Hi, we need a fast unmanned boat for our harbour and coastal survey crews. We run the jobs ourselves and build our own field gear, so plan on ten boats a year that our own fitters can repair. It works in salt water, often shallow and weedy, with divers and swimmers about, so nothing that spins may be within reach. We only keep diesel on site. Aim for €180,000 a boat, without the survey instruments.

It should carry 240 kg of instruments inside, dry, and give them 24 V at 30 A. With that aboard I want 25 knots, five hours at full power, and no more than 0.65 m of draught. The operator must be able to stop it, back it up and turn it on the spot by radio, and bring it home if one drive fails. If any one compartment floods it has to stay afloat. Our two 200 mm satellite antennas have 5/8-11 sockets. They give the heading, so put them well apart with a clear sky. A stereo camera must see the water right ahead of the stem.

It travels on an ordinary road trailer, so 2.55 m is the widest it can be over everything. Our shed takes 8.5 m. Without fuel and instruments it can't weigh more than 2.2 tonnes. The crews launch it by crane, fuelled and loaded, and they don't want to open the boat to hook on the slings.

## Design

**What sizes the boat**

The brief fixes 240 kg of payload and five hours at full power. I budget 1,850 kg dry and 2,300 kg with payload and 210 kg of fuel. A planing hull of this size has a drag of about a fifth of its weight: 2,300 × 9.81 × 0.2 = 4.5 kN at 25 knots. The other cases are slamming, for which I take 50 kPa on the bottom and 4 g on the payload, and full thrust at rest with the helm hard over.

Divers and 0.65 m of draught decide the drive. I expect to float at about 0.56 m at the stern. A 350 mm propeller, 50 mm clear of the bottom at 420 mm off centre, would reach 260 mm below the keel, so the boat would draw 0.82 m. Waterjets add nothing to the draught and keep their impellers inside. One large jet would be cheaper, but couldn't bring the boat home after a failure. I fit two, 840 mm apart, each with its own 110 kW diesel.

**A hull that ten boats a year can pay for**

A laminate hull needs moulds, which ten boats a year repay slowly, and our fitters would have to learn laminating. Steel is easy to weld, but the plating, frames and decks, about 670 kg in aluminium, would weigh 670 × 2.9 × 0.67 = 1,300 kg at two thirds of the gauge. That makes the dry boat 2.5 t. So it is welded aluminium, laser-cut. Every strake is flat or rolled one way, so none needs a press tool.

The bottom is 6 mm 5083 at 20° of deadrise. Its widest strip between stringers is about 350 mm, and under 50 kPa the edge stress is 0.05 × 350² / (2 × 6²) = 85 MPa. Welded 5083 yields at about 125 MPa and takes that, but welded 5052, at about 65, doesn't. The sides and decks see less, and are 4 and 6 mm 5052.

Four bulkheads make five compartments: a void, electronics, fuel, engines and jets. The payload floor lies above the tank, not far ahead of the centre of gravity, so load and fuel change the trim little. Three 40 × 40 × 4 box beams carry it across 1,280 mm. At 4 g each takes 3.1 kN, or 85 MPa, if the load is spread.

**The jets**

Bought jets would come proven, but two would take a large share of the price, and spares would depend on their maker. I design our own. The large bodies are A356 sand castings, since twenty sets a year don't pay for metal dies. The impeller is investment-cast 316. Its three blades each turn 110°, so they don't overlap and the wax leaves a two-part die.

The bore is 200 mm and the outlet 128 mm. At 19.5 m/s the static thrust is 1,025 × 0.0129 × 19.5² = 5.0 kN. I estimate 2.4 kN a jet at 30 knots, so two give at least 4.8 kN at 25. The engine's 300 N m puts 87 MPa on the 26 mm circle left beside the key seat of the 30 mm shaft. Annealed 316 yields at about 118 in shear, so the notch's fatigue has to be worked out.

Two 30207 taper roller bearings take the thrust both ways. With a catalogue rating of 54 kN against 1.6 × 5 = 8 kN, life is about 2,800 h at full static thrust, before the belt's side pull. The impeller runs in a 316 liner with a 0.3 mm tip gap. Grating tines stand 20 mm apart, with free aft tips so that weed slides off. At 30 mm apart, and ending 40 mm short of the intake's aft edge, they would let a hand through to the blades. The tips therefore end less than 20 mm from that edge.

**Steering and going astern**

At 27° of helm the jet turns the nozzle with 5,000 × sin 27° × 0.11 = 250 N m. A hydraulic helm would need a valve that corrects all the time. I use a 400 W servo on a 16 × 5 ball screw, whose carriage swings a slotted tiller. It pushes 1.4 kN continuously at a 220 mm lever: 308 N m amidships and 308 / cos² 27° = 388 N m at full helm, before friction. I expect to lose about a fifth, which leaves some 300 N m where the 250 occurs. Lock to lock is 224 mm at 150 mm/s, or 1.5 s. A screwed-down hood of 3 mm plate covers tiller, screw and coupling, which would otherwise turn in the open on deck.

The reverse bucket needs far more force, so it gets a 50/25 cylinder: 1,473 mm² × 8 MPa = 11.8 kN of pull. Its pump is belted to the jet shaft. That saves a motor, but the bucket can't move with the clutch open, so the computer sets it to no thrust first. Lowering takes 0.24 litres, or about 2 s at idle.

The welded hull won't put deck and jet exactly in line. The steering stock therefore hangs in a spherical bearing, in a pedestal that can shift 8 mm each way before its holes are drilled.

**Sky, sea and a shut lid**

One antenna stands on a bar on the foredeck and the other on a tubular mast aft, 4.5 m apart, both on 5/8-11 studs. The camera hangs from a pole ahead of the stem.

One lift-off cover spans three bays. A row of small hatches would be lighter to handle, but each would add a seal, and the engines need the full opening anyway. Thirty-five screws draw the cover down on steel spacers, which set the 6 mm foam to 4 mm. Slings reach four lifting eyes through screw-out deck plates. If only two eyes carry the loaded boat, each lifts 11.3 kN, which is 16 MPa of shear beyond the hole in the 12 mm lug.

Most signal cables run to port and the power cables to starboard, through sealed transits about 200 mm above the loaded waterline. Three 24 V batteries separate starting, navigation and loads. The bilge pumps are fed ahead of the switches, so they work with the boat off. A deck button, a radio stop and a watchdog in series cut both engines.

**Building and servicing it**

Bottom, frames and bulkheads are welded first, then girders, sides and decks. The jets go in from astern, and their bearings, pumps and flanges from inside. Next come steering gear, shafts, engines, tank, payload floor, batteries and rack. The bilge pumps go in last, on carriers that lift out with everything else in place. The cover closes the boat, and fender, mast and bow gear follow.

**Check against the brief**

- Width: met, 2.43 m over the fenders against 2.55.
- Length: met, about 7.4 m from camera to swinging bucket against 8.5.
- Dry mass: 1,850 kg budgeted against 2,200; to be weighed.
- Draught: about 0.56 m estimated; to be tested.
- 25 knots: 4.8 kN of thrust against 4.5 kN of drag is a thin margin; to be tested.
- Five hours: to be tested. If each jet takes the 75 kW I estimate, the two burn about 39 l/h, and 255 litres last 6.5 h. At the engines' full 110 kW they would last only 4.4 h, and the tank would have to hold 290.
- Payload: met when spread over the floor, 85 MPa against about 105 beside a weld. All 240 kg at mid-span would put at least 160 MPa on the beams, too much without deeper ones. That it stays dry has to be shown by hosing the cover.
- Payload supply: met, a 24 V, 30 A socket. With 59 A for servos, navigation, blowers and valves, that takes 89 of the alternators' 110 A.
- Stopping, backing, turning on the spot, and coming home on one drive: provided for; to be tested.
- One compartment flooded: by estimate it floats with the aft deck dry; each bay has to be worked out, then tested. Engine air enters through open slots above that deck, so it isn't proof against a capsize.
- Antennas: spacing met, 4.5 m. On its 145 mm stalk alone, the aft one would stand below the tips of the radio antenna and the whip, about 0.35 m to either side, and they would hide narrow strips of its sky. A 50 × 3 mm tube under the stalk lifts it to 935 mm, above the radio antenna's 920 mm. At 1 g sideways it leans a little over 1 mm, mostly in the mast plate, which is less than 0.02° of heading. The tube stands between the radio antenna and the whip, so the range of both has to be tested all round. The fore one's sky isn't clear: the bow pole rises 15° above its horizon and the antennas on the mast 25°, so a higher stand has to be worked out.
- Camera: met, it sees dead ahead, but only 12° to port unless turned by hand. It hangs about 140 mm above still water when loaded, so spray will reach it; if that blinds it, it must hang higher.
- Spinning parts out of reach: missed from astern, and for small children from below too. An arm can reach up the nozzle and between the stator's vanes to the blades, 360 mm inside. A guard there would catch weed and cost thrust, but one has to be designed and tried before release. Until then the boat must be stopped before anyone comes close. From below, an adult's fingers reach 120 mm through a 20 mm gap (ISO 13857), while the shaft turns 130 mm inside the grating and the blades 190 mm. A small child's whole hand may pass, so the tines must stand closer. On deck, the hoods cover the steering gear. The fine grating may hold weed and cost speed, so its gaps have to be tested.
- Lifting shut: missed. The cover stays on, but four deck plates must be screwed out to reach the eyes. The slings lean, and so also pull the lugs sideways; to be proof-loaded. The eyes must move outside the cover, onto the coamings at the same bulkheads, far enough out for the slings to clear the cover's edge, and be worked out for that sideways pull.
- Salt water: painted and fitted with zinc anodes. Stainless parts sit in aluminium, so the anodes' life has to be worked out.
- Price: not costed, which the release needs. Flat and rolled plate, sand castings and our own jets serve it.

Two more trade-offs remain. The cover weighs about 90 kg and must come off to reach filters and batteries. It goes up by crane, on a sling with four 2 m legs through its handles, which must come with each boat and isn't in the model yet. The thick bucket and stator castings may hide small voids, so the first ones should be radiographed.

The model below doesn't have the new lifting eyes yet. Next I have to size and draw them; the release waits for them.

design.py (build123d, millimetres) builds the pieces and their assembly, and ends with product, the parts list, where each made piece names the folder of its shop programs. Its other words: bodies: what moves as one, the first standing still; joins: how the copies of a body hold; joints: a tree, each at 0 in the pose drawn; stops: copies that meet at the end of a range; loops: pins that close a linkage; couples: gears, screws, belts and cables; cables: drawn only; order: each copy with the way it comes from, and how far; show: about six seconds of the product at work; yearly: how many are made in a year; spec: the ratings, loads, sizes and flows of such a product; drives: what moves each axis; tools: tool points with their payload; balances: it walks, flies, swims or balances. Part 1 of 7:

FILE: design.py
"""Unmanned surface vessel: a welded hard-chine hull, two diesels, two waterjets, a sensor mast and a bow camera pole.

x runs aft from the stem, y to starboard, z up from the keel. Of a pair of copies, the first is the port one.
"""
import math
from functools import cache

from build123d import *


LENGTH, HALF_BEAM = 7000, 1180
BOW_START, BOW_RADIUS = 3300, 5400  # the sheer runs parallel abaft this, and in one arc ahead of it
NOSE_TIP, NOSE_RADIUS, NOSE_END = 15, 140, 100
KNUCKLE_Z, SHEER_Z, DECK_Z, TRUNK_Z = 780, 830, 900, 1060
DEADRISE, KEEL_START, KEEL_RADIUS = 20, 3200, 8600
TRANSOM_X, TRANSOM_KNEE_Z, DECK_END = 6170, 500, 6300
TRUNK_NOSE, TRUNK_NOSE_Y, TRUNK_BROW, TRUNK_BROW_Y, TRUNK_WING, TRUNK_END = 1630, 340, 2165, 700, (240, 480, 0), 5530
SHOULDER_WIDTH, TRUNK_LEAN, FLARE = 110, 80, 0.6
RISE = math.tan(math.radians(DEADRISE))
# Each strake of plating is straight along one direction, so that it can be rolled
BOTTOM_RULING, SIDE_RULING = Vector(0.7, 1, RISE), Vector(0.6, -FLARE, -1)
SHOULDER_RULING, TRUNK_RULING = Vector(160, -SHOULDER_WIDTH, DECK_Z - SHEER_Z), Vector(60, -TRUNK_LEAN, TRUNK_Z - DECK_Z)
THIN, THICK, TRANSOM_T, BUTT_X, TRUNK_FOOT = 4, 6, 10, 1750, 1.95  # plate gauges and seams
EDGE_BREAK = 0.5  # on plate edges that a hand meets and no weld covers
KEEL_Z = THICK * math.cos(math.radians(DEADRISE))  # inside the bottom plating
KEEL_T, KEEL_DEPTH, FRAME_DEPTH, SOLE_Z = 10, 80, 80, 400
BULKHEADS = (1500, 3290, 4300, TRUNK_END - THIN)  # bays: void, electronics, fuel, engines, jets
BOW_FRAME, BOW_FLOOR, FLOOR_FRAMES, SLAM_FRAMES, SIDE_FRAMES, SIDE_FRAME_FOOT = 900, 1200, (2200, 2740), (1850, 2470, 3015), (3860, 4700, 5110), 760
STRINGER_T, STRINGER_H, STRINGERS_Y = 12, 80, (290, 630)  # in line through the bulkheads, the outer ones with the tank bearers
BAY_ENDS, LIMBER, LIMBER_X = (*BULKHEADS, TRANSOM_X), 25, 50
INNER_STRAKE, OUTER_STRAKE, STRAKE_W, STRAKE_H = (400, 3520, 1600), (860, 3840, 600), 50, 20  # y, start, gap to the stern; the outer one trails its air outboard of the cooling scoop
FENDER_PROUD, FENDER_NOSE, FENDER_WALL, STERN_FENDER = 28, 120, 7, 220
PLATFORM_HALF, PLATFORM_CORNER, SKIRT_ROOT, SKIRT_TIP = 940, 130, 345, 80
SKIRT_HEEL, SKIRT_KNEE = (TRANSOM_X, DECK_Z - SKIRT_ROOT - 20), (LENGTH - PLATFORM_CORNER - 10, DECK_Z - SKIRT_TIP)  # x, z: its lower edge rises between these
KNEES, KNEE_DEPTH, KNEE_LENGTH = (-780, 0, 780), 200, 640
BOW_EYE_X, BOW_EYE, EYE_D = 300, (180, 65, 12), 22  # length, height, thickness
HULL_ANODE, HULL_ANODES_Z, ANODE_PAD, ANODE_PITCH = (180, 70, 25), (150, 260), (160, 30, 15), 120
FOREDECK_TOP, AFT_DECK_TOP = DECK_Z + THIN, DECK_Z + THICK

# ---- Hatches
RIM_W, RIM_T, GASKET_T, LID_LAP = 60, 8, 3, 8
LID_SCREW_INSET, LID_SCREW_SHIFT, CORNER_SCREW_X = 32, 22, 2260  # the side screws stand just abaft each beam and bulkhead
LID_FOAM, LID_GAP, LID_SPACER = 6, 4, (10, 14)  # the lids are screwed down on tapped stainless spacers (outer thread, flats), which set the foam's squeeze
GASKET_INSET, GASKET_W, GASKET_BUTT = 4, 12, 6  # one band runs unbroken round the cover, its lengths butted and glued ahead of the welds
HATCH_ENDS = (TRUNK_BROW, BULKHEADS[1] + THIN / 2, BULKHEADS[2] + THIN / 2, TRUNK_END)  # the plates of the cover are butted over the bulkheads
STIFFENER, STIFFENER_WALL, LEDGE = (30, 70), 3, 45  # box beams under the cover, for 5 kPa
STIFFENERS_X = [a + (b - a) * share for a, b in zip(HATCH_ENDS, HATCH_ENDS[1:]) for share in (1 / 3, 2 / 3)]
HANDLE, HANDLE_D, HANDLE_BEND, HANDLE_Y = (160, 60), 12, 36, 560  # span and height of its middle line
HANDLES_X = (STIFFENERS_X[1], STIFFENERS_X[4])  # over two beams
DECK_PLATE, DECK_PLATE_T, DECK_PLATE_NECK, DECK_PLATE_CIRCLE = (200, 160, 150), 4, 14, 182  # flange, neck, opening
SLING_LEAN = (45, 25)  # from its eye up to the cover, a sling leans this far toward the hook
JET_HATCH_X, JET_HATCH = 5910, (540, 1200)  # let into the aft deck

# ---- Mast
MAST_TUBE, MAST_WALL, MAST_BEND, RUNG_TUBE = 40, 3, 120, 35
MAST_FEET_X, MAST_FOOT_Y, MAST_HEAD_X, MAST_HEAD_Y = (5595, 6180), 860, 5750, 450
MAST_KNEE_Z, MAST_TOP_Z, RUNGS_Z = 1450, 2220, (1215, 1815)
FOOT, FOOT_T, FOOT_BOLTS, FOOT_CORNER, BACKING_T = 120, 8, 80, 25, 15
FOOT_TONGUE, FOOT_TONGUE_Y = (130, 30), 25  # ahead of the port aft leg
FORE_SOCKET, AFT_SOCKET = (0.38, MAST_TUBE + 0.5), (0, MAST_TUBE + 0.2)  # shift aft and diameter; the fore legs are raked
MAST_PLATE, MAST_PLATE_X = (445, 850), 5960
MAST_DISC, MAST_RADIO, MAST_WHIP = (6000, 0), (5975, -335), (5935, 355)
MAST_SPARES = [(5820, -90), (6105, -380), (6105, 380)]  # screws in spare sensor holes
STALK_D, STALK_H, STUD_L, DISC_D, DISC_H = 25, 145, 19, 200, 60
ANTENNA_POLE_D, ANTENNA_POLE_WALL, ANTENNA_POLE_H = 50, 3, 790  # lifts the aft disc antenna above the radio antenna
DISC_SOCKET = Pos(45, 0, -12) * Rot(180, 0, 0)
UNC_D, UNC_PITCH, UNC_L = 15.875, 2.309, 16  # 5/8-11 UNC survey antenna stud

# ---- Bow gear and deck fittings
BAR_X, BAR_W, BAR_T, BAR_SCREWS = (320, 1625), 70, 20, (345, 700, 1060, 1420)
PLANK_W, PLANK_T = 50, 12
POST_X, BOW_DISC_X, POST_D, ARM_Z = 397, 1480, 40, 1040
ARM_D, ARM_WALL, ARM_TAIL, ARM_REACH, ARM_ANGLE, ARM_PIN = 25, 5, 128, 618, 222.5, 8
POLE_D, POLE_WALL, POLE_Z, DROP_L = 35, 2.5, (735, 1485), 95
CAMERA = (220, 80, 70)
FILLER_X, STOP_X, TRUNK_FITTING_Z = 4925, 2195, 985
KEY_X, BAY_VENTS_X, BILGE_OUTLETS_X, BREATHER_AT = 2720, (2340, 3040), (3180, 4180, 5250), (4060, 1020)  # in the starboard coaming
BOW_SEAL, MAST_SEAL, SHORE_SOCKET, SEAL_PITCH = (60, 85), (5750, -690), (6080, -690), 11.5

# ---- Waterjets: x from the transom's outer face along the shaft
JET_X, JET_Y, JET_HEIGHT = TRANSOM_X + TRANSOM_T, 420, 144
JET_Z = KEEL_Z + JET_Y * RISE + JET_HEIGHT / math.cos(math.radians(DEADRISE))
BORE, TIP_GAP, CAST_WALL, DRAFT = 200, 0.3, 8, 1.5
RAMP_L, RAMP_ANGLE, LIP_X = 240, 15, 200
GRATING_T, GRATING_ENDS, TINES, TINE_PITCH, TINE_T, TINE_TIPS, TINE_DEPTH = 8, (40, 240), 7, 26, 6, (164, 144), 16  # the outer two end sooner, as the intake's aft edge is rounded
GRATING_SCREWS = [(x, y * TINE_PITCH) for x in (55, 125) for y in (-1.5, 1.5)]  # along the ramp
DUCT = [(-85, -98, -220, 10), (0, -77, -220, 12), (85, -38, -205, 35), (170, 22, -158, 65), (255, 78, -110, 90), (340, 100, -100, 98)]  # x, roof, floor, corner
BODY_L, BODY_HALF, BODY_TOP, FLANGE_T, FLANGE_D, FLANGE_FLATS, TIE_CIRCLE = 340, 135, 86, 18, 272, 239, 244
BODY_SCREWS, TUNNEL_D, SPIGOT_D, SPIGOT_L, LEAD_IN = [(y, z) for y in (-121, 121) for z in (-112, 66)], 64, 76, 10, (2, 30)  # lead-in: length, degrees
PORT_X, PORT_Z, PORT_D, PORT_BORE, PORT_CIRCLE = 250, 130, 110, 72, 92  # inspection opening
BARREL_D, BARREL_BORE, RECESS, STATOR_X = 226, 214, 5, 440
HUB_D, HUB_NOSE, HUB_L, BLADES, BLADE_L, BLADE_W, BLADE_PITCH = 76, 22, 106, 3, 72, 14, (190, 290)  # pitch at inlet and outlet
IMPELLER_X, SHAFT_D, SLEEVE_D, SLEEVE_L = 332, 30, 40, 58
SEAT_D, SEAL_D, SEAL_END = 35, 40, 40  # the shaft is longer than the lathe, so sleeves carry its seats and shoulders
BOWL = [(4, 100), (40, 100), (215, 60), (272, 60)]  # stator: x, inner radius
VANES, VANE_T, VANE_L, VANE_INLET = 7, 6, 80, [(30, 30), (103, 58)]  # radius and angle of the swirl at root and tip
TAIL_BUSH_D, TAIL_BUSH_L, FLUTES, BLEED_D, CONE_TIP = 55, 50, 8, 8, 190
PIVOT_X, STOCK_D, STOCK_SEAT, PIVOT_BOSS, PIVOT_BOSS_D, STEER = 680, 35, 39, 82, 52, 27
NOZZLE = [(-26, 95), (0, 95), (102, 64), (110, 64)]  # x from its pivot, inner radius
NOZZLE_LAG = 4  # its outside narrows this far abaft its bore, so that the cone is thicker than the outlet that it feeds in the mould
NOZZLE_BOSS, NOZZLE_BOSS_D, NOZZLE_PIN_Z, CROSS_PIN = 134, 60, 116, 12
BUCKET_X, BUCKET_Z, BUCKET_LIFT, TRUNNION_Y, ARM_Y, ARM_T = 580, 50, 60, 164, 172, 32  # raised, its lip stands in the wake
TONGUE_T, TONGUE_DEPTH = 12, 56  # the front of each arm, with pivot and horn, is milled on both faces
TRUNNION_D, TRUNNION_SEAT, TRUNNION_HOLE, BUCKET_SEAT, HORN_SEAT, RIB_T = 20, 23, 52, 23, 18, 18
SCOOP_R, SCOOP_AT, SCOOP_TILT, SCOOP_RIM, HORN_R = 140, (260, 52, -90), 30, 22, 160
SCOOP_WALL = 18  # the ram pulls one arm, so the scoops carry the other's share in torsion
ARM_HEEL = (100, -74, 46)  # x, foot and top of each arm's aft edge from the scoops' centre: it takes the whole end of their wall
HORN = (-HORN_R * math.sin(math.radians(BUCKET_LIFT / 2)), -HORN_R * math.cos(math.radians(BUCKET_LIFT / 2)))
RAM_BORE, RAM_ROD, RAM_STROKE = 50, 25, round(-2 * HORN[0])
LINK_L, LINK_W, LINK_T, LINK_GAP, LINK_PIN, RAM_NOSE = 445, 36, 6, 15, 16, 36
BEARING_X, BEARING_D, BEARING_T, BEARING_CUP, BEARING_CONE, BEARING_CORNER = -40, 72, 18.25, 15, 17, 1.5  # ISO 355 30207
HOUSING_END, HOUSING_D, HOUSING_FLANGE, HOUSING_FLAT, HOUSING_CIRCLE, CAP_T, CAP_CIRCLE = -82, 104, 144, 60, 124, 14, 88
SHIM_T, O_RING, GROOVE_X, GROOVE_W, WEEP_D, SEAL_FACE = 0.5, (73, 2), 4, 2.65, 4, 5.5
COUPLING_X, COUPLING_D, COUPLING_CIRCLE, COUPLING_PILOT = -152, 100, 84, 57  # ISO 7646 flange 100, six M8
SHAFT_ENDS = (COUPLING_X + 10, IMPELLER_X + HUB_L + SLEEVE_L - 2)
KEY, KEY_SEAT, KEYWAY_TO, KEYS_X = (8, 7, 63), 4, SHAFT_D / 2 + 3.3, (-108, 384)  # DIN 6885 A 8 x 7 x 63
BELT_X, PULLEY_D, BELT_CENTRES, PUMP_PLATE_T, PUMP_HOLES = -124, 76, 168, 8, (96, 56)  # the screws stand outside the belt
BELT_W, BELT_H, VEE_DEPTH, VEE_ANGLE = 9.7, 8, 11, 34  # ISO 4183 SPZ groove
OIL_PUMP_BODY = (92, 78, 78)

# ---- Steering gear on the platform: a ball screw slide swings a slotted tiller
STOCK_X, TILLER_R, TILLER_L, TILLER_W, TILLER_HEAD, TILLER_T, TILLER_Z, TILLER_CIRCLE = JET_X + PIVOT_X, 220, 300, 80, 160, 15, 168, 110
TRAVEL = round(TILLER_R * math.tan(math.radians(STEER)))
SLIDE_W, SLIDE_SPAN, SLIDE_BASE_T, SLIDE_EARS, CHEEK_T, CHEEK_H, SCREW_Z, ROD_X, ROD_D = 220, 170, 10, (140, 165), 20, 148, 116, 75, 20
CHEEK_SCREW_COUNT, CHEEK_SCREW_PITCH = 6, 36  # M8 under each cheek, which the ball screw's thrust would tip
CARRIAGE, NUT_CIRCLE, ROLLER_D, ROLLER_STUD = (190, 70, 100), 38, 35, (16, 15.5, 32.5)  # KR 35 stud: diameter, plain length, length
MOTOR_Y, MOTOR_FRAME, MOTOR_CIRCLE, RETAINER_T, SINK_D = 260, 60, 70, 5, 18.4
PEDESTAL_D, PEDESTAL_H, PEDESTAL_CIRCLE = 148, 120, 120
PILOT_D, PEDESTAL_BORE, PEDESTAL_SHIFT = 56, 46, 8  # the pedestal is set in line with the jet, and the deck drilled through it
STOCK_BEARING, STOCK_BALL = (55, 20), (47, 25)  # ISO 12240-1 GE 35, ring and ball: diameter, width; the stock may lean 2 degrees to the deck
BOX, BOX_T, BOX_AT, BOX_FOOT, BOX_LIP = (300, 250, 250), 2, (6655, 775), 26, 85
HOOD, HOOD_AT, HOOD_FOOT, HOOD_WAY = (480, 428, 203), (6706, 434), 30, (80, 156)  # inside width, length, inside height; the way is for the motor's coupling

# ---- Machinery and electrics
OUTPUT_X, CRANK_RISE, ENGINE_FEET, GIRDER_Z, GIRDER_W, MOUNT_H = 5440, 130, [(x, y) for x in (-880, -280) for y in (-260, 260)], 370, 110, 50
TANK, TANK_X, TANK_Z, TANK_LUG, BEARER_Y = (780, 1100, 310), 3715, 330, 50, 580  # 255 litres; the bilge pump lifts out abaft it
LUG_T, LUG_L, TANK_BACKING = 5, TANK[0] - 80, (30, 12)
GUSSET, GUSSET_PITCH = (100, 80), 90
AIR_Y, AIR_SLOT, AIR_PITCH, AIR_ROWS_Z, TRAP, TRAP_Z = 330, (130, 9), 140, (917, 936, 950, 964, 978, 992), (430, 66, 90), 912  # 207 cm2 for each engine
TANK_BOLTS, TANK_NECK, TANK_SENDER, TANK_VENT = (-300, 0, 300), *((330, y) for y in (-430, 0, 430))  # all fittings lie abaft the payload floor
EXHAUST_Y, EXHAUST_Z, EXHAUST_FALL, EXHAUST_D, RISER_Z = JET_Y, 660, 45, 75, 920  # the riser spills 370 above the loaded waterline
GUARD, GUARD_EARS = (150, 130, 420), (95, 45)
CV_NECK, BULKHEAD_SEAL, BULKHEAD_SEAL_CIRCLE, DIAPHRAGM = 66, (176, 84, 20), 156, (120, 6)  # outside, bore, length; the diaphragm follows the engine on its mounts
LIFTING_LUG, LIFTING_EYE, LIFTING_Y = (80, 12), (100, 75, 45), (612, 650)  # eye: from the bulkhead, under the rim, to the edge
PAYLOAD, PAYLOAD_X, PAYLOAD_Z, PAYLOAD_GRID = (600, 1200), 3670, 700, 100  # over the tank and under the hatch, where its load hardly lowers the bow
PAYLOAD_BEAM, PAYLOAD_BEAM_WALL, PAYLOAD_BEAM_HOLE, PAYLOAD_BEAMS_X, PAYLOAD_RAIL, PAYLOAD_RAIL_Y = (40, 40), 4, 9, (-200, 0, 200), (20, 70), 640  # for 240 kg at 4 g
PAYLOAD_WAY = (350, 750)  # y, z of its socket in the tank bulkhead
BATTERY, BATTERY_X, BATTERIES_Y, STRAP_W, STRAP_FOOT, SHEET = (520, 270, 220), 2860, (-360, 0, 360), 50, 36, 3
FOAM_T, FOAM_SET = 6, 4  # pads under the battery straps, free and squeezed
RACK, RACK_X, RACK_FOOT = (340, 1160, 230), 2420, 40
RACK_RIB_X, RACK_RIB_DEPTH, RACK_KNEE, RACK_TOE = 115, 70, 110, 20
UNIT_PITCH, CASE, CASE_Y, BOARD, BOARD_HOLES = 60, (150, 200, 55), -60, (110, 160), (98, 148)
# Each bilge pump and its alarm switch hang on a carrier, which is screwed to a post at its head and lifts out through the hatch. Heights from the pump
CARRIER, CARRIER_ENDS, CARRIER_HOLES, PUMP_POST, ALARM_HEAD, ALARM_FLOAT = (94, 25), (-20, 630), (570, 610), (30, 15), 490, 140
SOLE_WELL = (165, 300)
# Units on the bulkheads: bulkhead, face (-1 forward, 1 aft), y, z
BILGE_WELLS = [(k, -1, 50, 110) for k in (1, 2, 3)] + [(3, 1, -50, 110)]
WALL_UNITS = {
    "Standby box": [(1, -1, -260, 895)],
    "Fuel filter": [(2, -1, -200, 780), (2, -1, 200, 780)],
    "Extinguisher": [(2, 1, 0, 770)],
    "Strainer": [(3, -1, -850, 490), (3, -1, 850, 490)],
    "Blower": [(3, -1, -790, 965), (3, -1, 790, 965)],
    "Valve block": [(3, 1, -210, 600), (3, 1, 210, 600)],
}
# Units on the rack: x, y from its middle
RACK_UNITS = {"Computer": [(0, 170)], "Navigator": [(0, -475)], "Radio": [(0, -280)], "Fuse block": [(0, 370)], "Battery switch": [(x, 500) for x in (-120, -5, 110)]}
LANE_Y, LANE_Z, LANE_PITCH = 776, 770, 28  # cable lanes, from the innermost out: signal to port, power to starboard
CORE_D, SENSOR_D, SIGNAL_D, POWER_D, FUEL_D, OIL_D, SUCTION_D, VENT_D, WATER_D, COOLING_D, FILL_D, HOSE_WALL = 3, 6, 10, 16, 16, 14, 22, 22, 25, 32, 46, 3
CABLE_RUNG, CABLE_RUNG_Y = (330, 6, 30), 930  # the lanes are tied to these
LANES = {-1: 9 * (SIGNAL_D,), 1: (SIGNAL_D, POWER_D, POWER_D, SIGNAL_D, POWER_D, SIGNAL_D, POWER_D, POWER_D, SENSOR_D, SIGNAL_D, SIGNAL_D)}  # their cables
SOCKET_PITCH, SOCKET_ROW, SOCKET_L, STUD_H = 26, 7, 14, 10
UNIT_SIZES = {"Computer": ((260, 200, 80), 12), "Navigator": ((110, 170, 50), 3), "Radio": ((110, 170, 45), 4)}  # and their M12 sockets
FILL_WAY, FUEL_WAY, RETURN_WAY, SERVO_WAY, DATA_WAY = (-660, 810), (320, 820), (380, 820), (870, 800), (820, 800)  # y, z of holes for hoses and leads
WATER_WAY, BILGE_WAY, VENT_WAY = (720, 400), (60, 840), (500, 1015)
G1_D, G1_PITCH, PICKUP_NECK, PICKUP_DIP, SEACOCK_L = 33.249, 2.309, 34, 55, 110  # ISO 228 G1
G34_D, G34_PITCH, SKIN_TAIL, BAY_VENT_D = 26.441, 1.814, 55, 80  # ISO 228 G3/4

SIDES, UP, DOWN, AFT, AHEAD = (-1, 1), (0, 0, 1), (0, 0, -1), (1, 0, 0), (-1, 0, 0)
ON_BASE, HANGING = (Align.CENTER, Align.CENTER, Align.MIN), (Align.CENTER, Align.CENTER, Align.MAX)


# ---------------------------------------------------------------- places and common features

def transom_x(z):
    return TRANSOM_X + (z - TRANSOM_KNEE_Z) * (DECK_END - TRANSOM_X) / (DECK_Z - TRANSOM_KNEE_Z)


def facing(point, way):
    """A place whose z points that way."""
    return Location(Plane(origin=point, z_dir=way))


def ring(diameter, count, z=0, start=45):
    return [Rot(0, 0, start + 360 * k / count) * Pos(diameter / 2, 0, z) for k in range(count)]


def corners(x, y, z=0):
    return [Pos(a * x / 2, b * y / 2, z) for a in SIDES for b in SIDES]


def each(*levels):
    """Every place of the last list within every place of the lists before it."""
    places = [Location()]
    for level in levels:
        places = [a * b for a in places for b in (level if isinstance(level, list) else [level])]
    return places


def to_port(plane, thickness):
    """Where a flat starboard plate lies when it is turned over for the port side."""
    origin, x_dir, z_dir = (Vector(v.X, -v.Y, v.Z) for v in (plane.origin + plane.z_dir * thickness, plane.x_dir, -plane.z_dir))
    return Location(Plane(origin, x_dir, z_dir))


def on_trunk(side, x, z=TRUNK_FITTING_Z):
    """A place on the outside of the trunk's wall, y up the wall."""
    shift = SHOULDER_RULING + TRUNK_RULING * ((z - DECK_Z) / TRUNK_RULING.Z)
    turn = math.asin(max(BOW_START + shift.X - x, 0) / BOW_RADIUS)
    along = Vector(-side * math.cos(turn), -math.sin(turn))
    out = along.cross(Vector(TRUNK_RULING.X, -side * TRUNK_LEAN, TRUNK_RULING.Z))
    return Location(Plane((x, side * (HALF_BEAM + shift.Y - BOW_RADIUS * (1 - math.cos(turn))), z), along, out).offset(THIN))


def on_transom(y, z):
    return facing((transom_x(z), y, z), UPPER_TRANSOM.z_dir) * Pos(0, 0, THICK)


FLIP, AXIAL = Rot(180, 0, 0), Location(Plane.YZ)  # AXIAL lays a round piece's z along the shaft, its y up
BOTTOM_PLANE = Plane((0, 0, KEEL_Z), AFT, (0, RISE, -1))
SIDE_PLANE = Plane((0, HALF_BEAM, KNUCKLE_Z), AFT, (0, 1, -FLARE))
SHOULDER_PLANE = Plane((0, HALF_BEAM, SHEER_Z), AFT, (0, SHOULDER_RULING.Z, SHOULDER_WIDTH))
TRUNK_PLANE = Plane((0, HALF_BEAM - SHOULDER_WIDTH, DECK_Z), AFT, (0, TRUNK_RULING.Z, TRUNK_LEAN))
TRUNK_CREASE = Vector(TRUNK_BROW - TRUNK_NOSE, TRUNK_BROW_Y - TRUNK_NOSE_Y, TRUNK_RULING.Z)
BREAKWATER = Plane((TRUNK_NOSE, 0, DECK_Z), (TRUNK_CREASE.X, 0, TRUNK_CREASE.Z), (-TRUNK_CREASE.Z, 0, TRUNK_CREASE.X))
BREAKWATER_WING = Plane((TRUNK_NOSE, TRUNK_NOSE_Y, DECK_Z), TRUNK_CREASE, TRUNK_CREASE.cross(Vector(TRUNK_WING)))
LOWER_TRANSOM = Plane.YZ.offset(TRANSOM_X)
UPPER_TRANSOM = Plane((TRANSOM_X, 0, TRANSOM_KNEE_Z), (0, 1, 0), (DECK_Z - TRANSOM_KNEE_Z, 0, TRANSOM_X - DECK_END))
JETS = [Pos(JET_X, side * JET_Y, JET_Z) for side in SIDES]
INTAKES = [jet * Rot(side * DEADRISE, 0, 0) for side, jet in zip(SIDES, JETS)]  # intakes lie on the V of the bottom; nozzles stand upright
RAMP = Pos(-TRANSOM_T - RAMP_L, 0, -JET_HEIGHT) * Rot(0, -RAMP_ANGLE, 0)
EXHAUSTS = [facing((transom_x(EXHAUST_Z - EXHAUST_FALL), side * EXHAUST_Y, EXHAUST_Z - EXHAUST_FALL), UPPER_TRANSOM.z_dir) for side in SIDES]
SERVO_GLANDS, DATA_GLANDS = ([on_transom(side * y, z) for side in SIDES] for y, z in (SERVO_WAY, DATA_WAY))
SERVO_RISERS, DATA_RISERS = ([Pos(BOX_AT[0] + x, side * y, AFT_DECK_TOP) for side in SIDES] for x, y in ((100, SERVO_WAY[0]), (-110, DATA_WAY[0])))  # glands under the motor boxes
BILGE_OUTLETS = [on_trunk(1, x) for x in BILGE_OUTLETS_X] + [on_transom(*BILGE_WAY)]
KEY_SWITCH, BREATHER, BAY_VENTS = on_trunk(1, KEY_X), on_trunk(1, *BREATHER_AT), [on_trunk(1, x) for x in BAY_VENTS_X]
TANK_OPENINGS = [Pos(*at) for at in (TANK_NECK, TANK_SENDER, TANK_VENT)]
RAMS = [jet * Pos(0, -side * ARM_Y, BUCKET_Z + HORN[1]) for side, jet in zip(SIDES, JETS)]
SLIDES = [Pos(STOCK_X - TILLER_R, side * JET_Y, AFT_DECK_TOP) * Rot(0, 0, 90 - 90 * side) for side in SIDES]  # their y points outboard
STOCKS = [Pos(STOCK_X, side * JET_Y, AFT_DECK_TOP) for side in SIDES]
BOXES = [Pos(BOX_AT[0], side * BOX_AT[1], AFT_DECK_TOP) * Rot(0, 0, 90 - 90 * side) for side in SIDES]
BOX_SCREWS, SLIDE_BOLTS = corners(BOX[0] + BOX_FOOT + 4, BOX[1] - 40), corners(2 * SLIDE_EARS[0], 2 * SLIDE_EARS[1])
HOODS = [Pos(HOOD_AT[0], side * HOOD_AT[1], AFT_DECK_TOP) for side in SIDES]
HOOD_SCREWS = corners(HOOD[0] + 2 * SHEET + 30, HOOD[1] - 60)
CHEEK_SCREWS_X = [(k - (CHEEK_SCREW_COUNT - 1) / 2) * CHEEK_SCREW_PITCH for k in range(CHEEK_SCREW_COUNT)]
CHEEK_SCREWS = [Pos(x, side * (SLIDE_SPAN + CHEEK_T / 2)) for x in CHEEK_SCREWS_X for side in SIDES]
MAST_FEET = [Pos(x, side * MAST_FOOT_Y) for side in SIDES for x in MAST_FEET_X]
UNIT_SCREWS = [Pos(side * UNIT_PITCH / 2, 0) for side in SIDES]
STRAP_SCREWS = [Pos(0, side * (BATTERY[1] / 2 + STRAP_FOOT - 12)) for side in SIDES]
RACK_SCREWS = corners(RACK[0] - 60, RACK[1] + 2 * RACK_FOOT - 28)
CARRIER_SCREWS = [Pos(0, y) for y in CARRIER_HOLES]
TRANSITS = {side: Pos(side * (LANE_Y + (len(LANES[side]) - 1) * LANE_PITCH / 2), LANE_Z) for side in SIDES}
DECK_PLATES = [Pos(x + way * (LIFTING_EYE[0] + SLING_LEAN[0]), side * (y - SLING_LEAN[1]))
               for x, way, y in zip((BULKHEADS[1] + THIN, BULKHEADS[3]), (1, -1), LIFTING_Y) for side in SIDES]  # over the lifting eyes


def drill(places, diameter, depth=None):
    """Holes down from these places: through the whole piece, or to a depth with a flat bottom."""
    with Locations(*places):
        if depth is None:
            Cylinder(diameter / 2, 400, mode=Mode.SUBTRACT)
        else:
            Cylinder(diameter / 2, depth, align=HANGING, mode=Mode.SUBTRACT)


def broken(outline, size=0.5):
    """A turned outline (radius, z), anticlockwise, with a lead-in chamfer on each square outside corner."""
    points = []
    for before, here, after in zip(outline[-1:] + outline[:-1], outline, outline[1:] + outline[:1]):
        a, b = (Vector(here) - Vector(before)).normalized(), (Vector(after) - Vector(here)).normalized()
        ends = [Vector(here) - a * size, Vector(here) + b * size] if here[0] and a.cross(b).Z > 0.99 else [Vector(here)]
        points += [(round(p.X, 4), round(p.Y, 4)) for p in ends]
    return points


def rims(plate):
    """The edges round the underside and the top of a flat plate."""
    faces = plate.faces().sort_by(Axis.Z)
    return faces[0].outer_wire().edges() + faces[-1].outer_wire().edges()


def turn(outline, mode=Mode.ADD, at=Location()):
    """Revolves an outline of (radius, z) about the z of a place."""
    with BuildSketch(Plane(at * Location(Plane.XZ))) as half:
        Polygon(*outline, align=None)
    revolve(half.sketch, Axis(at), mode=mode)


def tube(outside, inside, start, end):
    return [(inside / 2, start), (outside / 2, start), (outside / 2, end), (inside / 2, end)]


def bent_strip(plane, middle_line, thickness, radius):
    """The section of a sheet bent along this middle line to one inside radius."""
    with BuildSketch(plane) as strip:
        with BuildLine():
            line = FilletPolyline(*middle_line, radius=radius + thickness / 2, mode=Mode.PRIVATE)
        trace(line.edges(), line_width=thickness)
    return strip.sketch


# ---------------------------------------------------------------- the hull's moulded form (inside of the plating)

def sheer_plan(z, aft=0, inboard=0, inset=0):
    """The starboard sheer line in plan, shifted aft and inboard, and closed well beyond the centre line."""
    with BuildSketch(Plane(origin=(aft, -inboard, z))) as plan:
        with BuildLine():
            bow = CenterArc((BOW_START, HALF_BEAM - BOW_RADIUS), BOW_RADIUS - inset, 90, 50)
            Polyline(bow @ 1, (LENGTH, (bow @ 1).Y), (LENGTH, HALF_BEAM - inset), bow @ 0)
        make_face()
    return plan.sketch


@cache
def hull_form():
    with BuildPart() as form:
        extrude(sheer_plan(KNUCKLE_Z), amount=KNUCKLE_Z * SIDE_RULING.length, dir=SIDE_RULING)
        extrude(sheer_plan(KNUCKLE_Z), amount=SHEER_Z - KNUCKLE_Z, dir=UP)
        extrude(sheer_plan(SHEER_Z), amount=SHOULDER_RULING.length, dir=SHOULDER_RULING)
        with BuildSketch(Plane(origin=BOTTOM_RULING * -100 + (0, 0, KEEL_Z), x_dir=(1, 0, 0), z_dir=(0, -1, 0))):  # under the keel line
            with BuildLine():
                forefoot = CenterArc((KEEL_START, KEEL_RADIUS), KEEL_RADIUS, 270, -28)
                Polyline(forefoot @ 1, ((forefoot @ 1).X, -DECK_Z), (LENGTH + 1000, -DECK_Z), (LENGTH + 1000, 0), forefoot @ 0)
            make_face()
        extrude(amount=HALF_BEAM * BOTTOM_RULING.length, dir=BOTTOM_RULING, mode=Mode.SUBTRACT)
        with BuildSketch(Plane.XZ):  # behind the transom
            Polygon((TRANSOM_X, -1), (2 * LENGTH, -1), (2 * LENGTH, TRUNK_Z), (transom_x(TRUNK_Z), TRUNK_Z), (TRANSOM_X, TRANSOM_KNEE_Z), align=None)
        extrude(amount=2 * HALF_BEAM, both=True, mode=Mode.SUBTRACT)
        split(bisect_by=Plane.XZ, keep=Keep.BOTTOM)
        mirror(about=Plane.XZ)
        with BuildSketch():  # the rounded nose
            with Locations((NOSE_END, 0)):
                Rectangle(400, 400, align=(Align.MAX, Align.CENTER))
            with Locations((NOSE_TIP + NOSE_RADIUS, 0)):
                Circle(NOSE_RADIUS, mode=Mode.SUBTRACT)
        extrude(amount=DECK_Z, mode=Mode.SUBTRACT)
    return form.part


@cache
def trunk_form(foot=0):
    with BuildPart() as form:
        extrude(sheer_plan(DECK_Z, SHOULDER_RULING.X, SHOULDER_WIDTH), amount=TRUNK_RULING.length, dir=TRUNK_RULING)
        for wall in (Plane.XZ, Plane.YZ.offset(TRUNK_END), BREAKWATER, BREAKWATER_WING):
            split(bisect_by=wall, keep=Keep.BOTTOM)
        if foot:
            split(bisect_by=Plane.XY.offset(DECK_Z + foot))
        mirror(about=Plane.XZ)
    return form.part


def panel(form, plane):
    """The flat face of a form that lies in a plane, in that plane's own coordinates."""
    return plane.to_local_coords(next(f for f in form.faces().filter_by(plane) if plane.contains(f.center(), 0.01)))


def cut_through(form, plane):
    return plane.to_local_coords(section(form, plane, mode=Mode.PRIVATE))


def curved_skin(form, low, high, bow=None):
    """The curved starboard face whose middle lies between two heights; of it, the part ahead of or abaft the butt."""
    face = next(f for f in form.faces().filter_by(GeomType.EXTRUSION) if f.center().Y > 0 and low < f.bounding_box().center().Z < high)
    return face if bow is None else face.split(Plane.YZ.offset(BUTT_X), Keep.BOTTOM if bow else Keep.TOP)


# ---------------------------------------------------------------- shell plating

def rolled_plate(face, thickness):
    with BuildPart() as plate:
        thicken(face, amount=thickness)
    return plate.part


def flat_plate(form, plane, thickness):
    with BuildPart() as plate:
        extrude(panel(form, plane), amount=thickness, dir=UP)
    return plate.part


def port_hand(starboard):
    with BuildPart() as plate:
        mirror(starboard, about=Plane.XZ)
    return plate.part


def make_starboard_bow_bottom():
    return rolled_plate(curved_skin(hull_form(), 0, SOLE_Z, bow=True), THICK)


def make_starboard_mid_bottom():
    return rolled_plate(curved_skin(hull_form(), 0, SOLE_Z, bow=False), THICK)


def make_starboard_bow_side():
    return rolled_plate(curved_skin(hull_form(), SOLE_Z, KNUCKLE_Z, bow=True), THIN)


def make_starboard_mid_side():
    return rolled_plate(curved_skin(hull_form(), SOLE_Z, KNUCKLE_Z, bow=False), THIN)


def make_starboard_bow_shoulder():
    return rolled_plate(curved_skin(hull_form(), SHEER_Z, DECK_Z, bow=True), THIN)


def make_starboard_mid_shoulder():
    return rolled_plate(curved_skin(hull_form(), SHEER_Z, DECK_Z, bow=False), THIN)


def fore_coaming():
    return rolled_plate(curved_skin(trunk_form(TRUNK_FOOT), DECK_Z, TRUNK_Z), THIN)


def make_starboard_fore_coaming():
    with BuildPart() as plate:
        add(fore_coaming())
        drill([KEY_SWITCH], 22.5)
        drill(BAY_VENTS, BAY_VENT_D + 1)
        drill(BILGE_OUTLETS[:1], 27)
    return plate.part


def make_port_bow_bottom():
    return port_hand(make_starboard_bow_bottom())


def make_port_mid_bottom():
    return port_hand(make_starboard_mid_bottom())


def make_port_bow_side():
    return port_hand(make_starboard_bow_side())


def make_port_mid_side():
    return port_hand(make_starboard_mid_side())


def make_port_bow_shoulder():
    return port_hand(make_starboard_bow_shoulder())


def make_port_mid_shoulder():
    return port_hand(make_starboard_mid_shoulder())


def make_port_fore_coaming():
    with BuildPart() as plate:
        mirror(fore_coaming(), about=Plane.XZ)
        drill([on_trunk(-1, STOP_X)], 22.5)  # stop button
    return plate.part


def coaming():
    return flat_plate(trunk_form(TRUNK_FOOT), TRUNK_PLANE, THIN)


def make_starboard_coaming():
    with BuildPart() as plate:
        add(coaming())
        drill(each(Location(TRUNK_PLANE).inverse(), [BREATHER, *BILGE_OUTLETS[1:3]]), 27)
    return plate.part


def make_port_coaming():
    with BuildPart() as plate:
        add(coaming())
        drill([to_port(TRUNK_PLANE, THIN).inverse() * on_trunk(-1, FILLER_X)], 61)  # fuel filler
    return plate.part


def make_aft_bottom():
    with BuildPart() as plate:
        extrude(panel(hull_form(), BOTTOM_PLANE), amount=THICK, dir=UP)
        with Locations((TRANSOM_X, BOTTOM_PLANE.to_local_coords(JETS[1].position).Y)):  # intake
            Box(2 * RAMP_L, BORE, 4 * THICK, mode=Mode.SUBTRACT)
    return plate.part


def make_aft_side():
    return flat_plate(hull_form(), SIDE_PLANE, THIN)


def make_aft_shoulder():
    with BuildPart() as plate:
        with BuildSketch():
            with Locations((0, 0), (THICK, 0)):  # it laps over the transom's edge
                add(panel(hull_form(), SHOULDER_PLANE))
        extrude(amount=THIN, dir=UP)
    return plate.part


def make_breakwater():
    with BuildPart() as plate:
        extrude(panel(trunk_form(THIN), BREAKWATER), amount=THIN, dir=UP)
        drill([Pos(*BOW_SEAL)], 41)
    return plate.part


def make_breakwater_wing():
    return flat_plate(trunk_form(THIN), BREAKWATER_WING, THIN)


def make_nose_plate():
    return rolled_plate(hull_form().faces().filter_by(GeomType.CYLINDER).sort_by(Axis.X)[0], THIN)


SHEER_BAR_TURN, SHEER_BAR_BUTT, SHEER_BAR_RUN = 36.85, 300, 2975


def make_sheer_bar():
    with BuildPart() as bar:
        Box(SHEER_BAR_RUN - SHEER_BAR_BUTT, THICK, SHEER_Z - KNUCKLE_Z, align=(Align.MIN, Align.CENTER, Align.CENTER))
    return bar.part


def make_bow_bar():
    """Flat bar that joins side to shoulder and backs the fender; its bend begins at the origin."""
    with BuildPart() as bar:
        with BuildSketch(Plane.YZ) as flat:
            Rectangle(THICK, SHEER_Z - KNUCKLE_Z, align=(Align.MIN, Align.CENTER))
        extrude(amount=SHEER_BAR_BUTT)
        revolve(flat.sketch, Axis((0, -BOW_RADIUS, 0), UP), SHEER_BAR_TURN)
    return bar.part


def make_lower_transom():
    home = Location(LOWER_TRANSOM).inverse()
    intakes = each(home, INTAKES, AXIAL)
    with BuildPart() as plate:
        extrude(panel(hull_form(), LOWER_TRANSOM), amount=TRANSOM_T, dir=UP)
        with Locations(*each(intakes, Pos(0, -JET_HEIGHT))):  # waterways
            Box(BORE, 2 * RAMP_L * math.tan(math.radians(RAMP_ANGLE)), 4 * TRANSOM_T, mode=Mode.SUBTRACT)
        drill(intakes, SPIGOT_D + 4)  # the O-ring passes clear of the cut edge
        drill(each(intakes, ring(HOUSING_CIRCLE, 4) + [Pos(*at) for at in BODY_SCREWS]), 11)
        drill(each(home, RAMS, AXIAL), RAM_NOSE + 0.6)
        drill(both_sides(*WATER_WAY), 34)
    return plate.part


def make_upper_transom():
    home = Location(UPPER_TRANSOM).inverse()
    with BuildPart() as plate:
        extrude(panel(hull_form(), UPPER_TRANSOM), amount=THICK, dir=UP)
        split(bisect_by=Plane.ZX.offset(-THICK * UPPER_TRANSOM.z_dir.Z / UPPER_TRANSOM.z_dir.X))  # its outer edge stands on the lower transom
        drill(each(home, EXHAUSTS), EXHAUST_D + 0.3)
        drill(each(home, SERVO_GLANDS), 25.5)
        drill(each(home, DATA_GLANDS), 20.5)
        drill([home * BILGE_OUTLETS[3]], 27)
    return plate.part


def make_exhaust_outlet():
    with BuildPart() as pipe:
        turn(tube(EXHAUST_D, EXHAUST_D - 6, -70, 40))
    return pipe.part


def strake_length(strake):
    return TRANSOM_X - strake[2] - strake[1]


def spray_strake(length):
    with BuildPart() as strake:
        with BuildSketch(Plane.YZ):
            Polygon((-STRAKE_W / 2, 0), (STRAKE_W / 2, 0), (0, STRAKE_H), align=None)
        extrude(amount=length)
        split(bisect_by=Plane.YZ.rotated((0, 45, 0)))
        split(bisect_by=Plane((length, 0, 0), z_dir=(-1, 0, -1)))
    return strake.part


def make_inner_strake():
    return spray_strake(strake_length(INNER_STRAKE))


def make_outer_strake():
    return spray_strake(strake_length(OUTER_STRAKE))


# ---------------------------------------------------------------- framing

KEEL_SEAT = KEEL_Z + RISE * KEEL_T / 2  # the bar's corners lie in the V


def keel_plate(start, end):
    profile = cut_through(hull_form(), Plane.XZ.offset(KEEL_T / 2))
    with BuildPart() as plate:
        with BuildSketch():
            add(profile)
            add(Pos(0, KEEL_DEPTH) * profile, mode=Mode.SUBTRACT)
            with Locations((start, 0)):
                Rectangle(end - start, KNUCKLE_Z, align=Align.MIN, mode=Mode.INTERSECT)
        extrude(amount=KEEL_T, dir=UP)
    return plate.part


def make_stem():
    return keel_plate(NOSE_END, BULKHEADS[0])


def make_fore_keel():
    return keel_plate(BULKHEADS[0] + THIN, KEEL_START)


def make_keel_bar():
    with BuildPart() as bar:
        Box(TRANSOM_X - KEEL_START, KEEL_T, KEEL_DEPTH, align=(Align.MIN, Align.CENTER, Align.CENTER))
        drill([facing((BULKHEADS[k] + face * LIMBER_X - KEEL_START, 0, -KEEL_DEPTH / 4), (0, 1, 0)) for k, face, *_ in BILGE_WELLS], LIMBER)  # both bilges drain to each pump
    return bar.part


def keel_notch(x, width=KEEL_T + 0.4):
    ahead = max(KEEL_START + BOTTOM_RULING.X * KEEL_T / 2 - x, 0)
    Rectangle(width, 2 * (KEEL_RADIUS - math.sqrt(KEEL_RADIUS ** 2 - ahead ** 2) + KEEL_SEAT + KEEL_DEPTH + 0.3), mode=Mode.SUBTRACT)


def transit_slot(side, grow=0, mode=Mode.ADD):
    SlotOverall(len(LANES[side]) * LANE_PITCH + 20 + grow, 40 + grow, mode=mode)


def bulkhead(k):
    plane = Plane.YZ.offset(BULKHEADS[k])
    outlines = [cut_through(form, plane) for form in (hull_form(), trunk_form())]
    with BuildPart() as plate:
        with BuildSketch():
            add(outlines)
            keel_notch(BULKHEADS[k])
            for side in SIDES:
                with Locations(TRANSITS[side]):
                    transit_slot(side, mode=Mode.SUBTRACT)
        extrude(amount=THIN, dir=UP)
        drill(each([Pos(y, z) for spots in WALL_UNITS.values() for wall, _, y, z in spots if wall == k], UNIT_SCREWS), 6.6)
    return plate.part


def both_sides(y, z):
    return [Pos(side * y, z) for side in SIDES]


def make_collision_bulkhead():
    with BuildPart() as plate:
        extrude(cut_through(hull_form(), Plane.YZ.offset(BULKHEADS[0])), amount=THIN, dir=UP)
    return plate.part


def make_tank_bulkhead():
    with BuildPart() as plate:
        add(bulkhead(1))
        drill([Pos(*PAYLOAD_WAY)], 41)
    return plate.part


def make_engine_bulkhead():
    with BuildPart() as plate:
        add(bulkhead(2))
        drill(both_sides(*FUEL_WAY) + both_sides(*RETURN_WAY), 25.5)
        drill([Pos(*FILL_WAY)], FILL_D + 10)
        drill([Pos(*VENT_WAY)], 40)
    return plate.part


def make_aft_bulkhead():
    with BuildPart() as plate:
        add(bulkhead(3))
        drill(both_sides(JET_Y, JET_Z), COUPLING_D + 30)  # closed by the bulkhead seals
        drill(each(both_sides(JET_Y, JET_Z), ring(BULKHEAD_SEAL_CIRCLE, 4)), 6.6)
        drill(both_sides(EXHAUST_Y, EXHAUST_Z), EXHAUST_D + 5)
        drill(each(both_sides(EXHAUST_Y, EXHAUST_Z), ring(120, 4)), 6.6)
        drill(each(both_sides(JET_Y, JET_Z), both_sides(*GUARD_EARS)), 6.6)
        drill(both_sides(*WATER_WAY), COOLING_D + 10)
        with BuildSketch():  # air slots: out from the blowers, in to the engines
            with Locations(*[(y, z) for *_, y, z in WALL_UNITS["Blower"]]), Locations(*[(0, z) for z in (-24, 20, 36, 52)]):
                SlotOverall(140, 9)
            with Locations(*both_sides(AIR_Y, 0)), Locations(*[(k * AIR_PITCH, z) for k in (-1, 0, 1) for z in AIR_ROWS_Z]):
                SlotOverall(*AIR_SLOT)
        extrude(amount=THIN, mode=Mode.SUBTRACT)
        chamfer(plate.edges(Select.LAST).group_by(Axis.Z)[-1], EDGE_BREAK)  # on the face toward the aft deck
    return plate.part


def frame(x, floor=0, foot=None):
    """A web that follows the plating up to the shoulder: solid up to a floor, or on one side only from a foot."""
    outline = cut_through(hull_form(), Plane.YZ.offset(x))
    with BuildSketch() as opening:
        add(Pos(FRAME_DEPTH, FRAME_DEPTH / 2) * outline)
        add(Pos(-FRAME_DEPTH, FRAME_DEPTH / 2) * outline, mode=Mode.INTERSECT)
        split(bisect_by=Plane.ZX.offset(floor))
    with BuildPart() as plate:
        with BuildSketch():
            add(outline)
            add(opening.sketch, mode=Mode.SUBTRACT)
            split(bisect_by=Plane.ZX.offset(SHEER_Z + FRAME_DEPTH / 4), keep=Keep.BOTTOM)
            if foot:
                split(bisect_by=Plane.YZ.offset(foot))
            else:
                keel_notch(x)
                with Locations(*both_sides(60, outline.bounding_box().min.Y + 65)):  # limber holes
                    Circle(20, mode=Mode.SUBTRACT)
        extrude(amount=THICK, dir=UP)
    return plate.part


def make_bow_frame():
    return frame(BOW_FRAME, SOLE_Z + 120)


def make_rack_frame():
    return frame(FLOOR_FRAMES[0], SOLE_Z)


def make_battery_frame():
    return frame(FLOOR_FRAMES[1], SOLE_Z)


def make_bow_floor():
    return frame(BOW_FLOOR, SOLE_Z)


def make_fore_floor():
    return frame(SLAM_FRAMES[0], SOLE_Z)


def make_rack_floor():
    return frame(SLAM_FRAMES[1], SOLE_Z)


def make_battery_floor():
    return frame(SLAM_FRAMES[2], SOLE_Z)


def stringer(bay, snipe=(LIMBER, LIMBER)):
    """Stands square on the bottom from bulkhead to bulkhead, with a limber way at each end."""
    length = BAY_ENDS[bay + 1] - BAY_ENDS[bay] - THIN
    with BuildPart() as bar:
        with BuildSketch():
            Polygon((0, snipe[1]), (snipe[0], 0), (length - LIMBER, 0), (length, LIMBER), (length, STRINGER_H), (0, STRINGER_H), align=None)
        extrude(amount=STRINGER_T)
    return bar.part


def make_tank_stringer():
    return stringer(1, (140, 4))  # the forefoot begins to rise under it


def make_engine_stringer():
    return stringer(2)


def make_jet_stringer():
    return stringer(3)


def make_cable_rung():
    with BuildPart() as bar:
        Box(*CABLE_RUNG)
    return bar.part


def make_side_frame():
    return frame(SIDE_FRAMES[0], foot=SIDE_FRAME_FOOT)


def make_sole():
    with BuildPart() as plate:
        with BuildSketch() as plan:
            with Locations((FLOOR_FRAMES[0], 0)):
                Rectangle(BULKHEADS[1] - FLOOR_FRAMES[0], RACK[1] + 2 * RACK_FOOT + 20, align=(Align.MIN, Align.CENTER))
            chamfer(plan.vertices().group_by(Axis.X)[0], FRAME_DEPTH)
            with Locations((BULKHEADS[1], 0)):  # well over the bilge pump
                RectangleRounded(2 * SOLE_WELL[0], SOLE_WELL[1], 20, mode=Mode.SUBTRACT)
        extrude(amount=THICK)
        drill(each([Pos(BATTERY_X, y) for y in BATTERIES_Y], STRAP_SCREWS) + each(Pos(RACK_X, 0), RACK_SCREWS), 6)
    return plate.part


def make_payload_floor():
    """Instruments are lowered straight onto it, and screwed to its grid of M6 holes."""
    with BuildPart() as plate:
        with BuildSketch():
            RectangleRounded(*PAYLOAD, 20)
            with GridLocations(PAYLOAD_GRID, PAYLOAD_GRID, *[side // PAYLOAD_GRID for side in PAYLOAD]):
                Circle(3, mode=Mode.SUBTRACT)
        extrude(amount=THICK)
    return plate.part


def box_beam(size, wall, length):
    with BuildPart() as beam:
        with BuildSketch(Plane.YZ):
            Rectangle(*size)
            Rectangle(*[side - 2 * wall for side in size], mode=Mode.SUBTRACT)
        extrude(amount=length / 2, both=True)
    return beam.part

PAYLOAD_BEAM_L, PAYLOAD_RAIL_L = 2 * (PAYLOAD_RAIL_Y + PAYLOAD_RAIL[0]), BULKHEADS[2] - BULKHEADS[1] - THIN


def make_payload_beam():
    with BuildPart() as beam:
        add(box_beam(PAYLOAD_BEAM, PAYLOAD_BEAM_WALL, PAYLOAD_BEAM_L))
        drill(both_sides(PAYLOAD_RAIL_Y, 0), PAYLOAD_BEAM_HOLE)
    return beam.part


def make_payload_rail():
    """Runs from bulkhead to bulkhead, outboard of the tank's way out, and is tacked in with the floor as its jig; its top is at the origin."""
    with BuildPart() as rail:
        Box(PAYLOAD_RAIL_L, *PAYLOAD_RAIL, align=HANGING)
        drill([Pos(PAYLOAD_X + x - bay_middle(1), 0) for x in PAYLOAD_BEAMS_X], 8, 24)
    return rail.part


def girder(bay, y, top, web, holes, diameter, limber=60):
    """An angle from bulkhead to bulkhead, its flange's middle at the origin; web: 1 outboard, -1 inboard of the flange."""
    foot = KEEL_Z + (y + web * (GIRDER_W - THICK) / 2 + THICK / 2) * RISE - top
    half = (BULKHEADS[bay + 1] - BULKHEADS[bay] - THIN) / 2
    with BuildPart() as angle:
        line = [(-GIRDER_W / 2, -THICK / 2), ((GIRDER_W - THICK) / 2, -THICK / 2), ((GIRDER_W - THICK) / 2, foot)]
        extrude(bent_strip(Plane.YZ, line, THICK, 10), amount=half, both=True)
        with BuildSketch(Plane.XZ):  # limber ways
            for side in SIDES:
                Polygon(*[(side * (half - limber), foot), (side * half, foot), (side * half, foot + LIMBER)][::side], align=None)
        extrude(amount=GIRDER_W, both=True, mode=Mode.SUBTRACT)
        drill([Pos(x, 0) for x in holes], diameter)
    return angle.part


def bay_middle(bay):
    return (BULKHEADS[bay] + THIN + BULKHEADS[bay + 1]) / 2


MOUNT_HOLES = sorted({side * (OUTPUT_X + x - bay_middle(2)) for x, _ in ENGINE_FEET for side in SIDES})  # either end may lead


def make_inner_girder():
    return girder(2, JET_Y + ENGINE_FEET[0][1], GIRDER_Z, -1, MOUNT_HOLES, 13.5)


def make_outer_girder():
    return girder(2, JET_Y + ENGINE_FEET[1][1], GIRDER_Z, 1, MOUNT_HOLES, 13.5)


def make_tank_bearer():
    """The starboard one. Its web is the bay's outer stringer, and stands on the bottom from one limber way to the other."""
    web = BEARER_Y + GIRDER_W / 2
    forefoot = (KEEL_START + BOTTOM_RULING.X * web - bay_middle(1), KEEL_Z + web * RISE - TANK_Z + KEEL_RADIUS)
    with BuildPart() as bearer:
        add(girder(1, BEARER_Y, TANK_Z, 1, [TANK_X + x - bay_middle(1) for x in TANK_BOLTS], 9, LIMBER))
        with BuildSketch(Plane.XZ):  # the forefoot rises under its forward end
            with BuildLine():
                rise = CenterArc(forefoot, KEEL_RADIUS, 270, -3)
                Polyline(rise @ 1, rise @ 1 - (0, LIMBER), rise @ 0 - (0, LIMBER), rise @ 0)
            make_face()
        extrude(amount=GIRDER_W, both=True, mode=Mode.SUBTRACT)
    return bearer.part


def make_port_tank_bearer():
    return port_hand(make_tank_bearer())


def make_tank_backing():
    with BuildPart() as bar:
        Box(LUG_L, *TANK_BACKING)
        drill([Pos(x, 0) for x in TANK_BOLTS], 8)
    return bar.part


def make_bed_gusset():
    """Props a girder's flange on each side of an engine mount."""
    reach, depth = GUSSET
    with BuildPart() as gusset:
        with BuildSketch():
            Polygon((0, -12), (0, -depth), (15, -depth), (reach, -15), (reach, 0), (12, 0), align=None)
        extrude(amount=THICK)
    return gusset.part


def lifting_lug(foot):
    """A post edge-on to a bulkhead, from girder to hatch rim; the slings are shackled on through the deck plates, with the cover shut."""
    (depth, thickness), (reach, drop, edge), height = LIFTING_LUG, LIFTING_EYE, TRUNK_Z - foot
    eye = height - drop
    with BuildPart() as lug:
        with BuildSketch() as outline:
            Polygon((0, 0), (depth, 0), (depth, eye - 4 * edge), (reach + edge, eye - edge), (reach + edge, eye + edge), (depth, eye + edge), (RIM_W - THIN, height), (0, height), align=None)
            fillet(outline.vertices().group_by(Axis.X)[-1], edge)
        extrude(amount=thickness)
        drill([Pos(reach, eye)], 32)
    return lug.part


def make_lifting_lug():
    return lifting_lug(TANK_Z)


def make_aft_lifting_lug():
    return lifting_lug(GIRDER_Z)


FOREFOOT_R = KEEL_RADIUS + 5.25  # over the plating's edges


def make_bow_eye():
    """For mooring, towing and winching; welded on the forefoot over the stem bar."""
    length, height, thickness = BOW_EYE
    with BuildPart() as eye:
        with BuildSketch() as outline:
            Polygon((-length / 2, -2), (length / 2, -2), (EYE_D, height), (-EYE_D, height), align=None)
            fillet(outline.vertices().group_by(Axis.Y)[-1], height / 2)
            with Locations((0, -FOREFOOT_R)):
                Circle(FOREFOOT_R, mode=Mode.SUBTRACT)
        extrude(amount=thickness)
        drill([Pos(0, height / 2)], EYE_D)
    return eye.part


def make_anode_pad():
    with BuildPart() as pad:
        Box(*ANODE_PAD)
        drill(both_sides(ANODE_PITCH / 2, 0), 8)
    return pad.part


def make_intake_ramp():
    with BuildPart() as plate:
        Box(RAMP_L / math.cos(math.radians(RAMP_ANGLE)), BORE + 2 * THICK, THICK, align=(Align.MIN, Align.CENTER, Align.MIN))
        drill([Pos(*at) for at in GRATING_SCREWS], 9)
    return plate.part


def make_intake_cheek():
    slope = math.tan(math.radians(RAMP_ANGLE))
    with BuildPart() as plate:
        with BuildSketch():
            Polygon((6, 0), (RAMP_L, 0), (RAMP_L, RAMP_L * slope), (6, 6 * slope), align=None)
        extrude(amount=THICK)
    return plate.part


# ---------------------------------------------------------------- decks, platform, fender and hatches

def make_foredeck():
    deck = panel(hull_form(), Plane.XY.offset(DECK_Z))
    trunk = cut_through(trunk_form(), Plane.XY.offset(DECK_Z + THIN + 0.1))
    wing = Vector(TRUNK_WING)
    with BuildPart() as plate:
        with BuildSketch():
            add(deck)
            corner = Vector(trunk.vertices().group_by(Axis.X)[0].sort_by(Axis.Y)[-1])
            edge = [corner, corner + wing * 2, Vector(LENGTH, 2 * HALF_BEAM)]
            Polygon(*[(p.X, -p.Y) for p in edge], *[(p.X, p.Y) for p in edge[::-1]], align=None, mode=Mode.SUBTRACT)
            split(bisect_by=Plane.YZ.offset(TRUNK_NOSE + wing.X + 4), keep=Keep.BOTTOM)
            split(bisect_by=Plane.ZX)  # the halves are butted on the king plank, under the centre bar
        extrude(amount=THIN, dir=UP)
        drill([Pos(x, 0) for x in BAR_SCREWS], 9)
    return plate.part
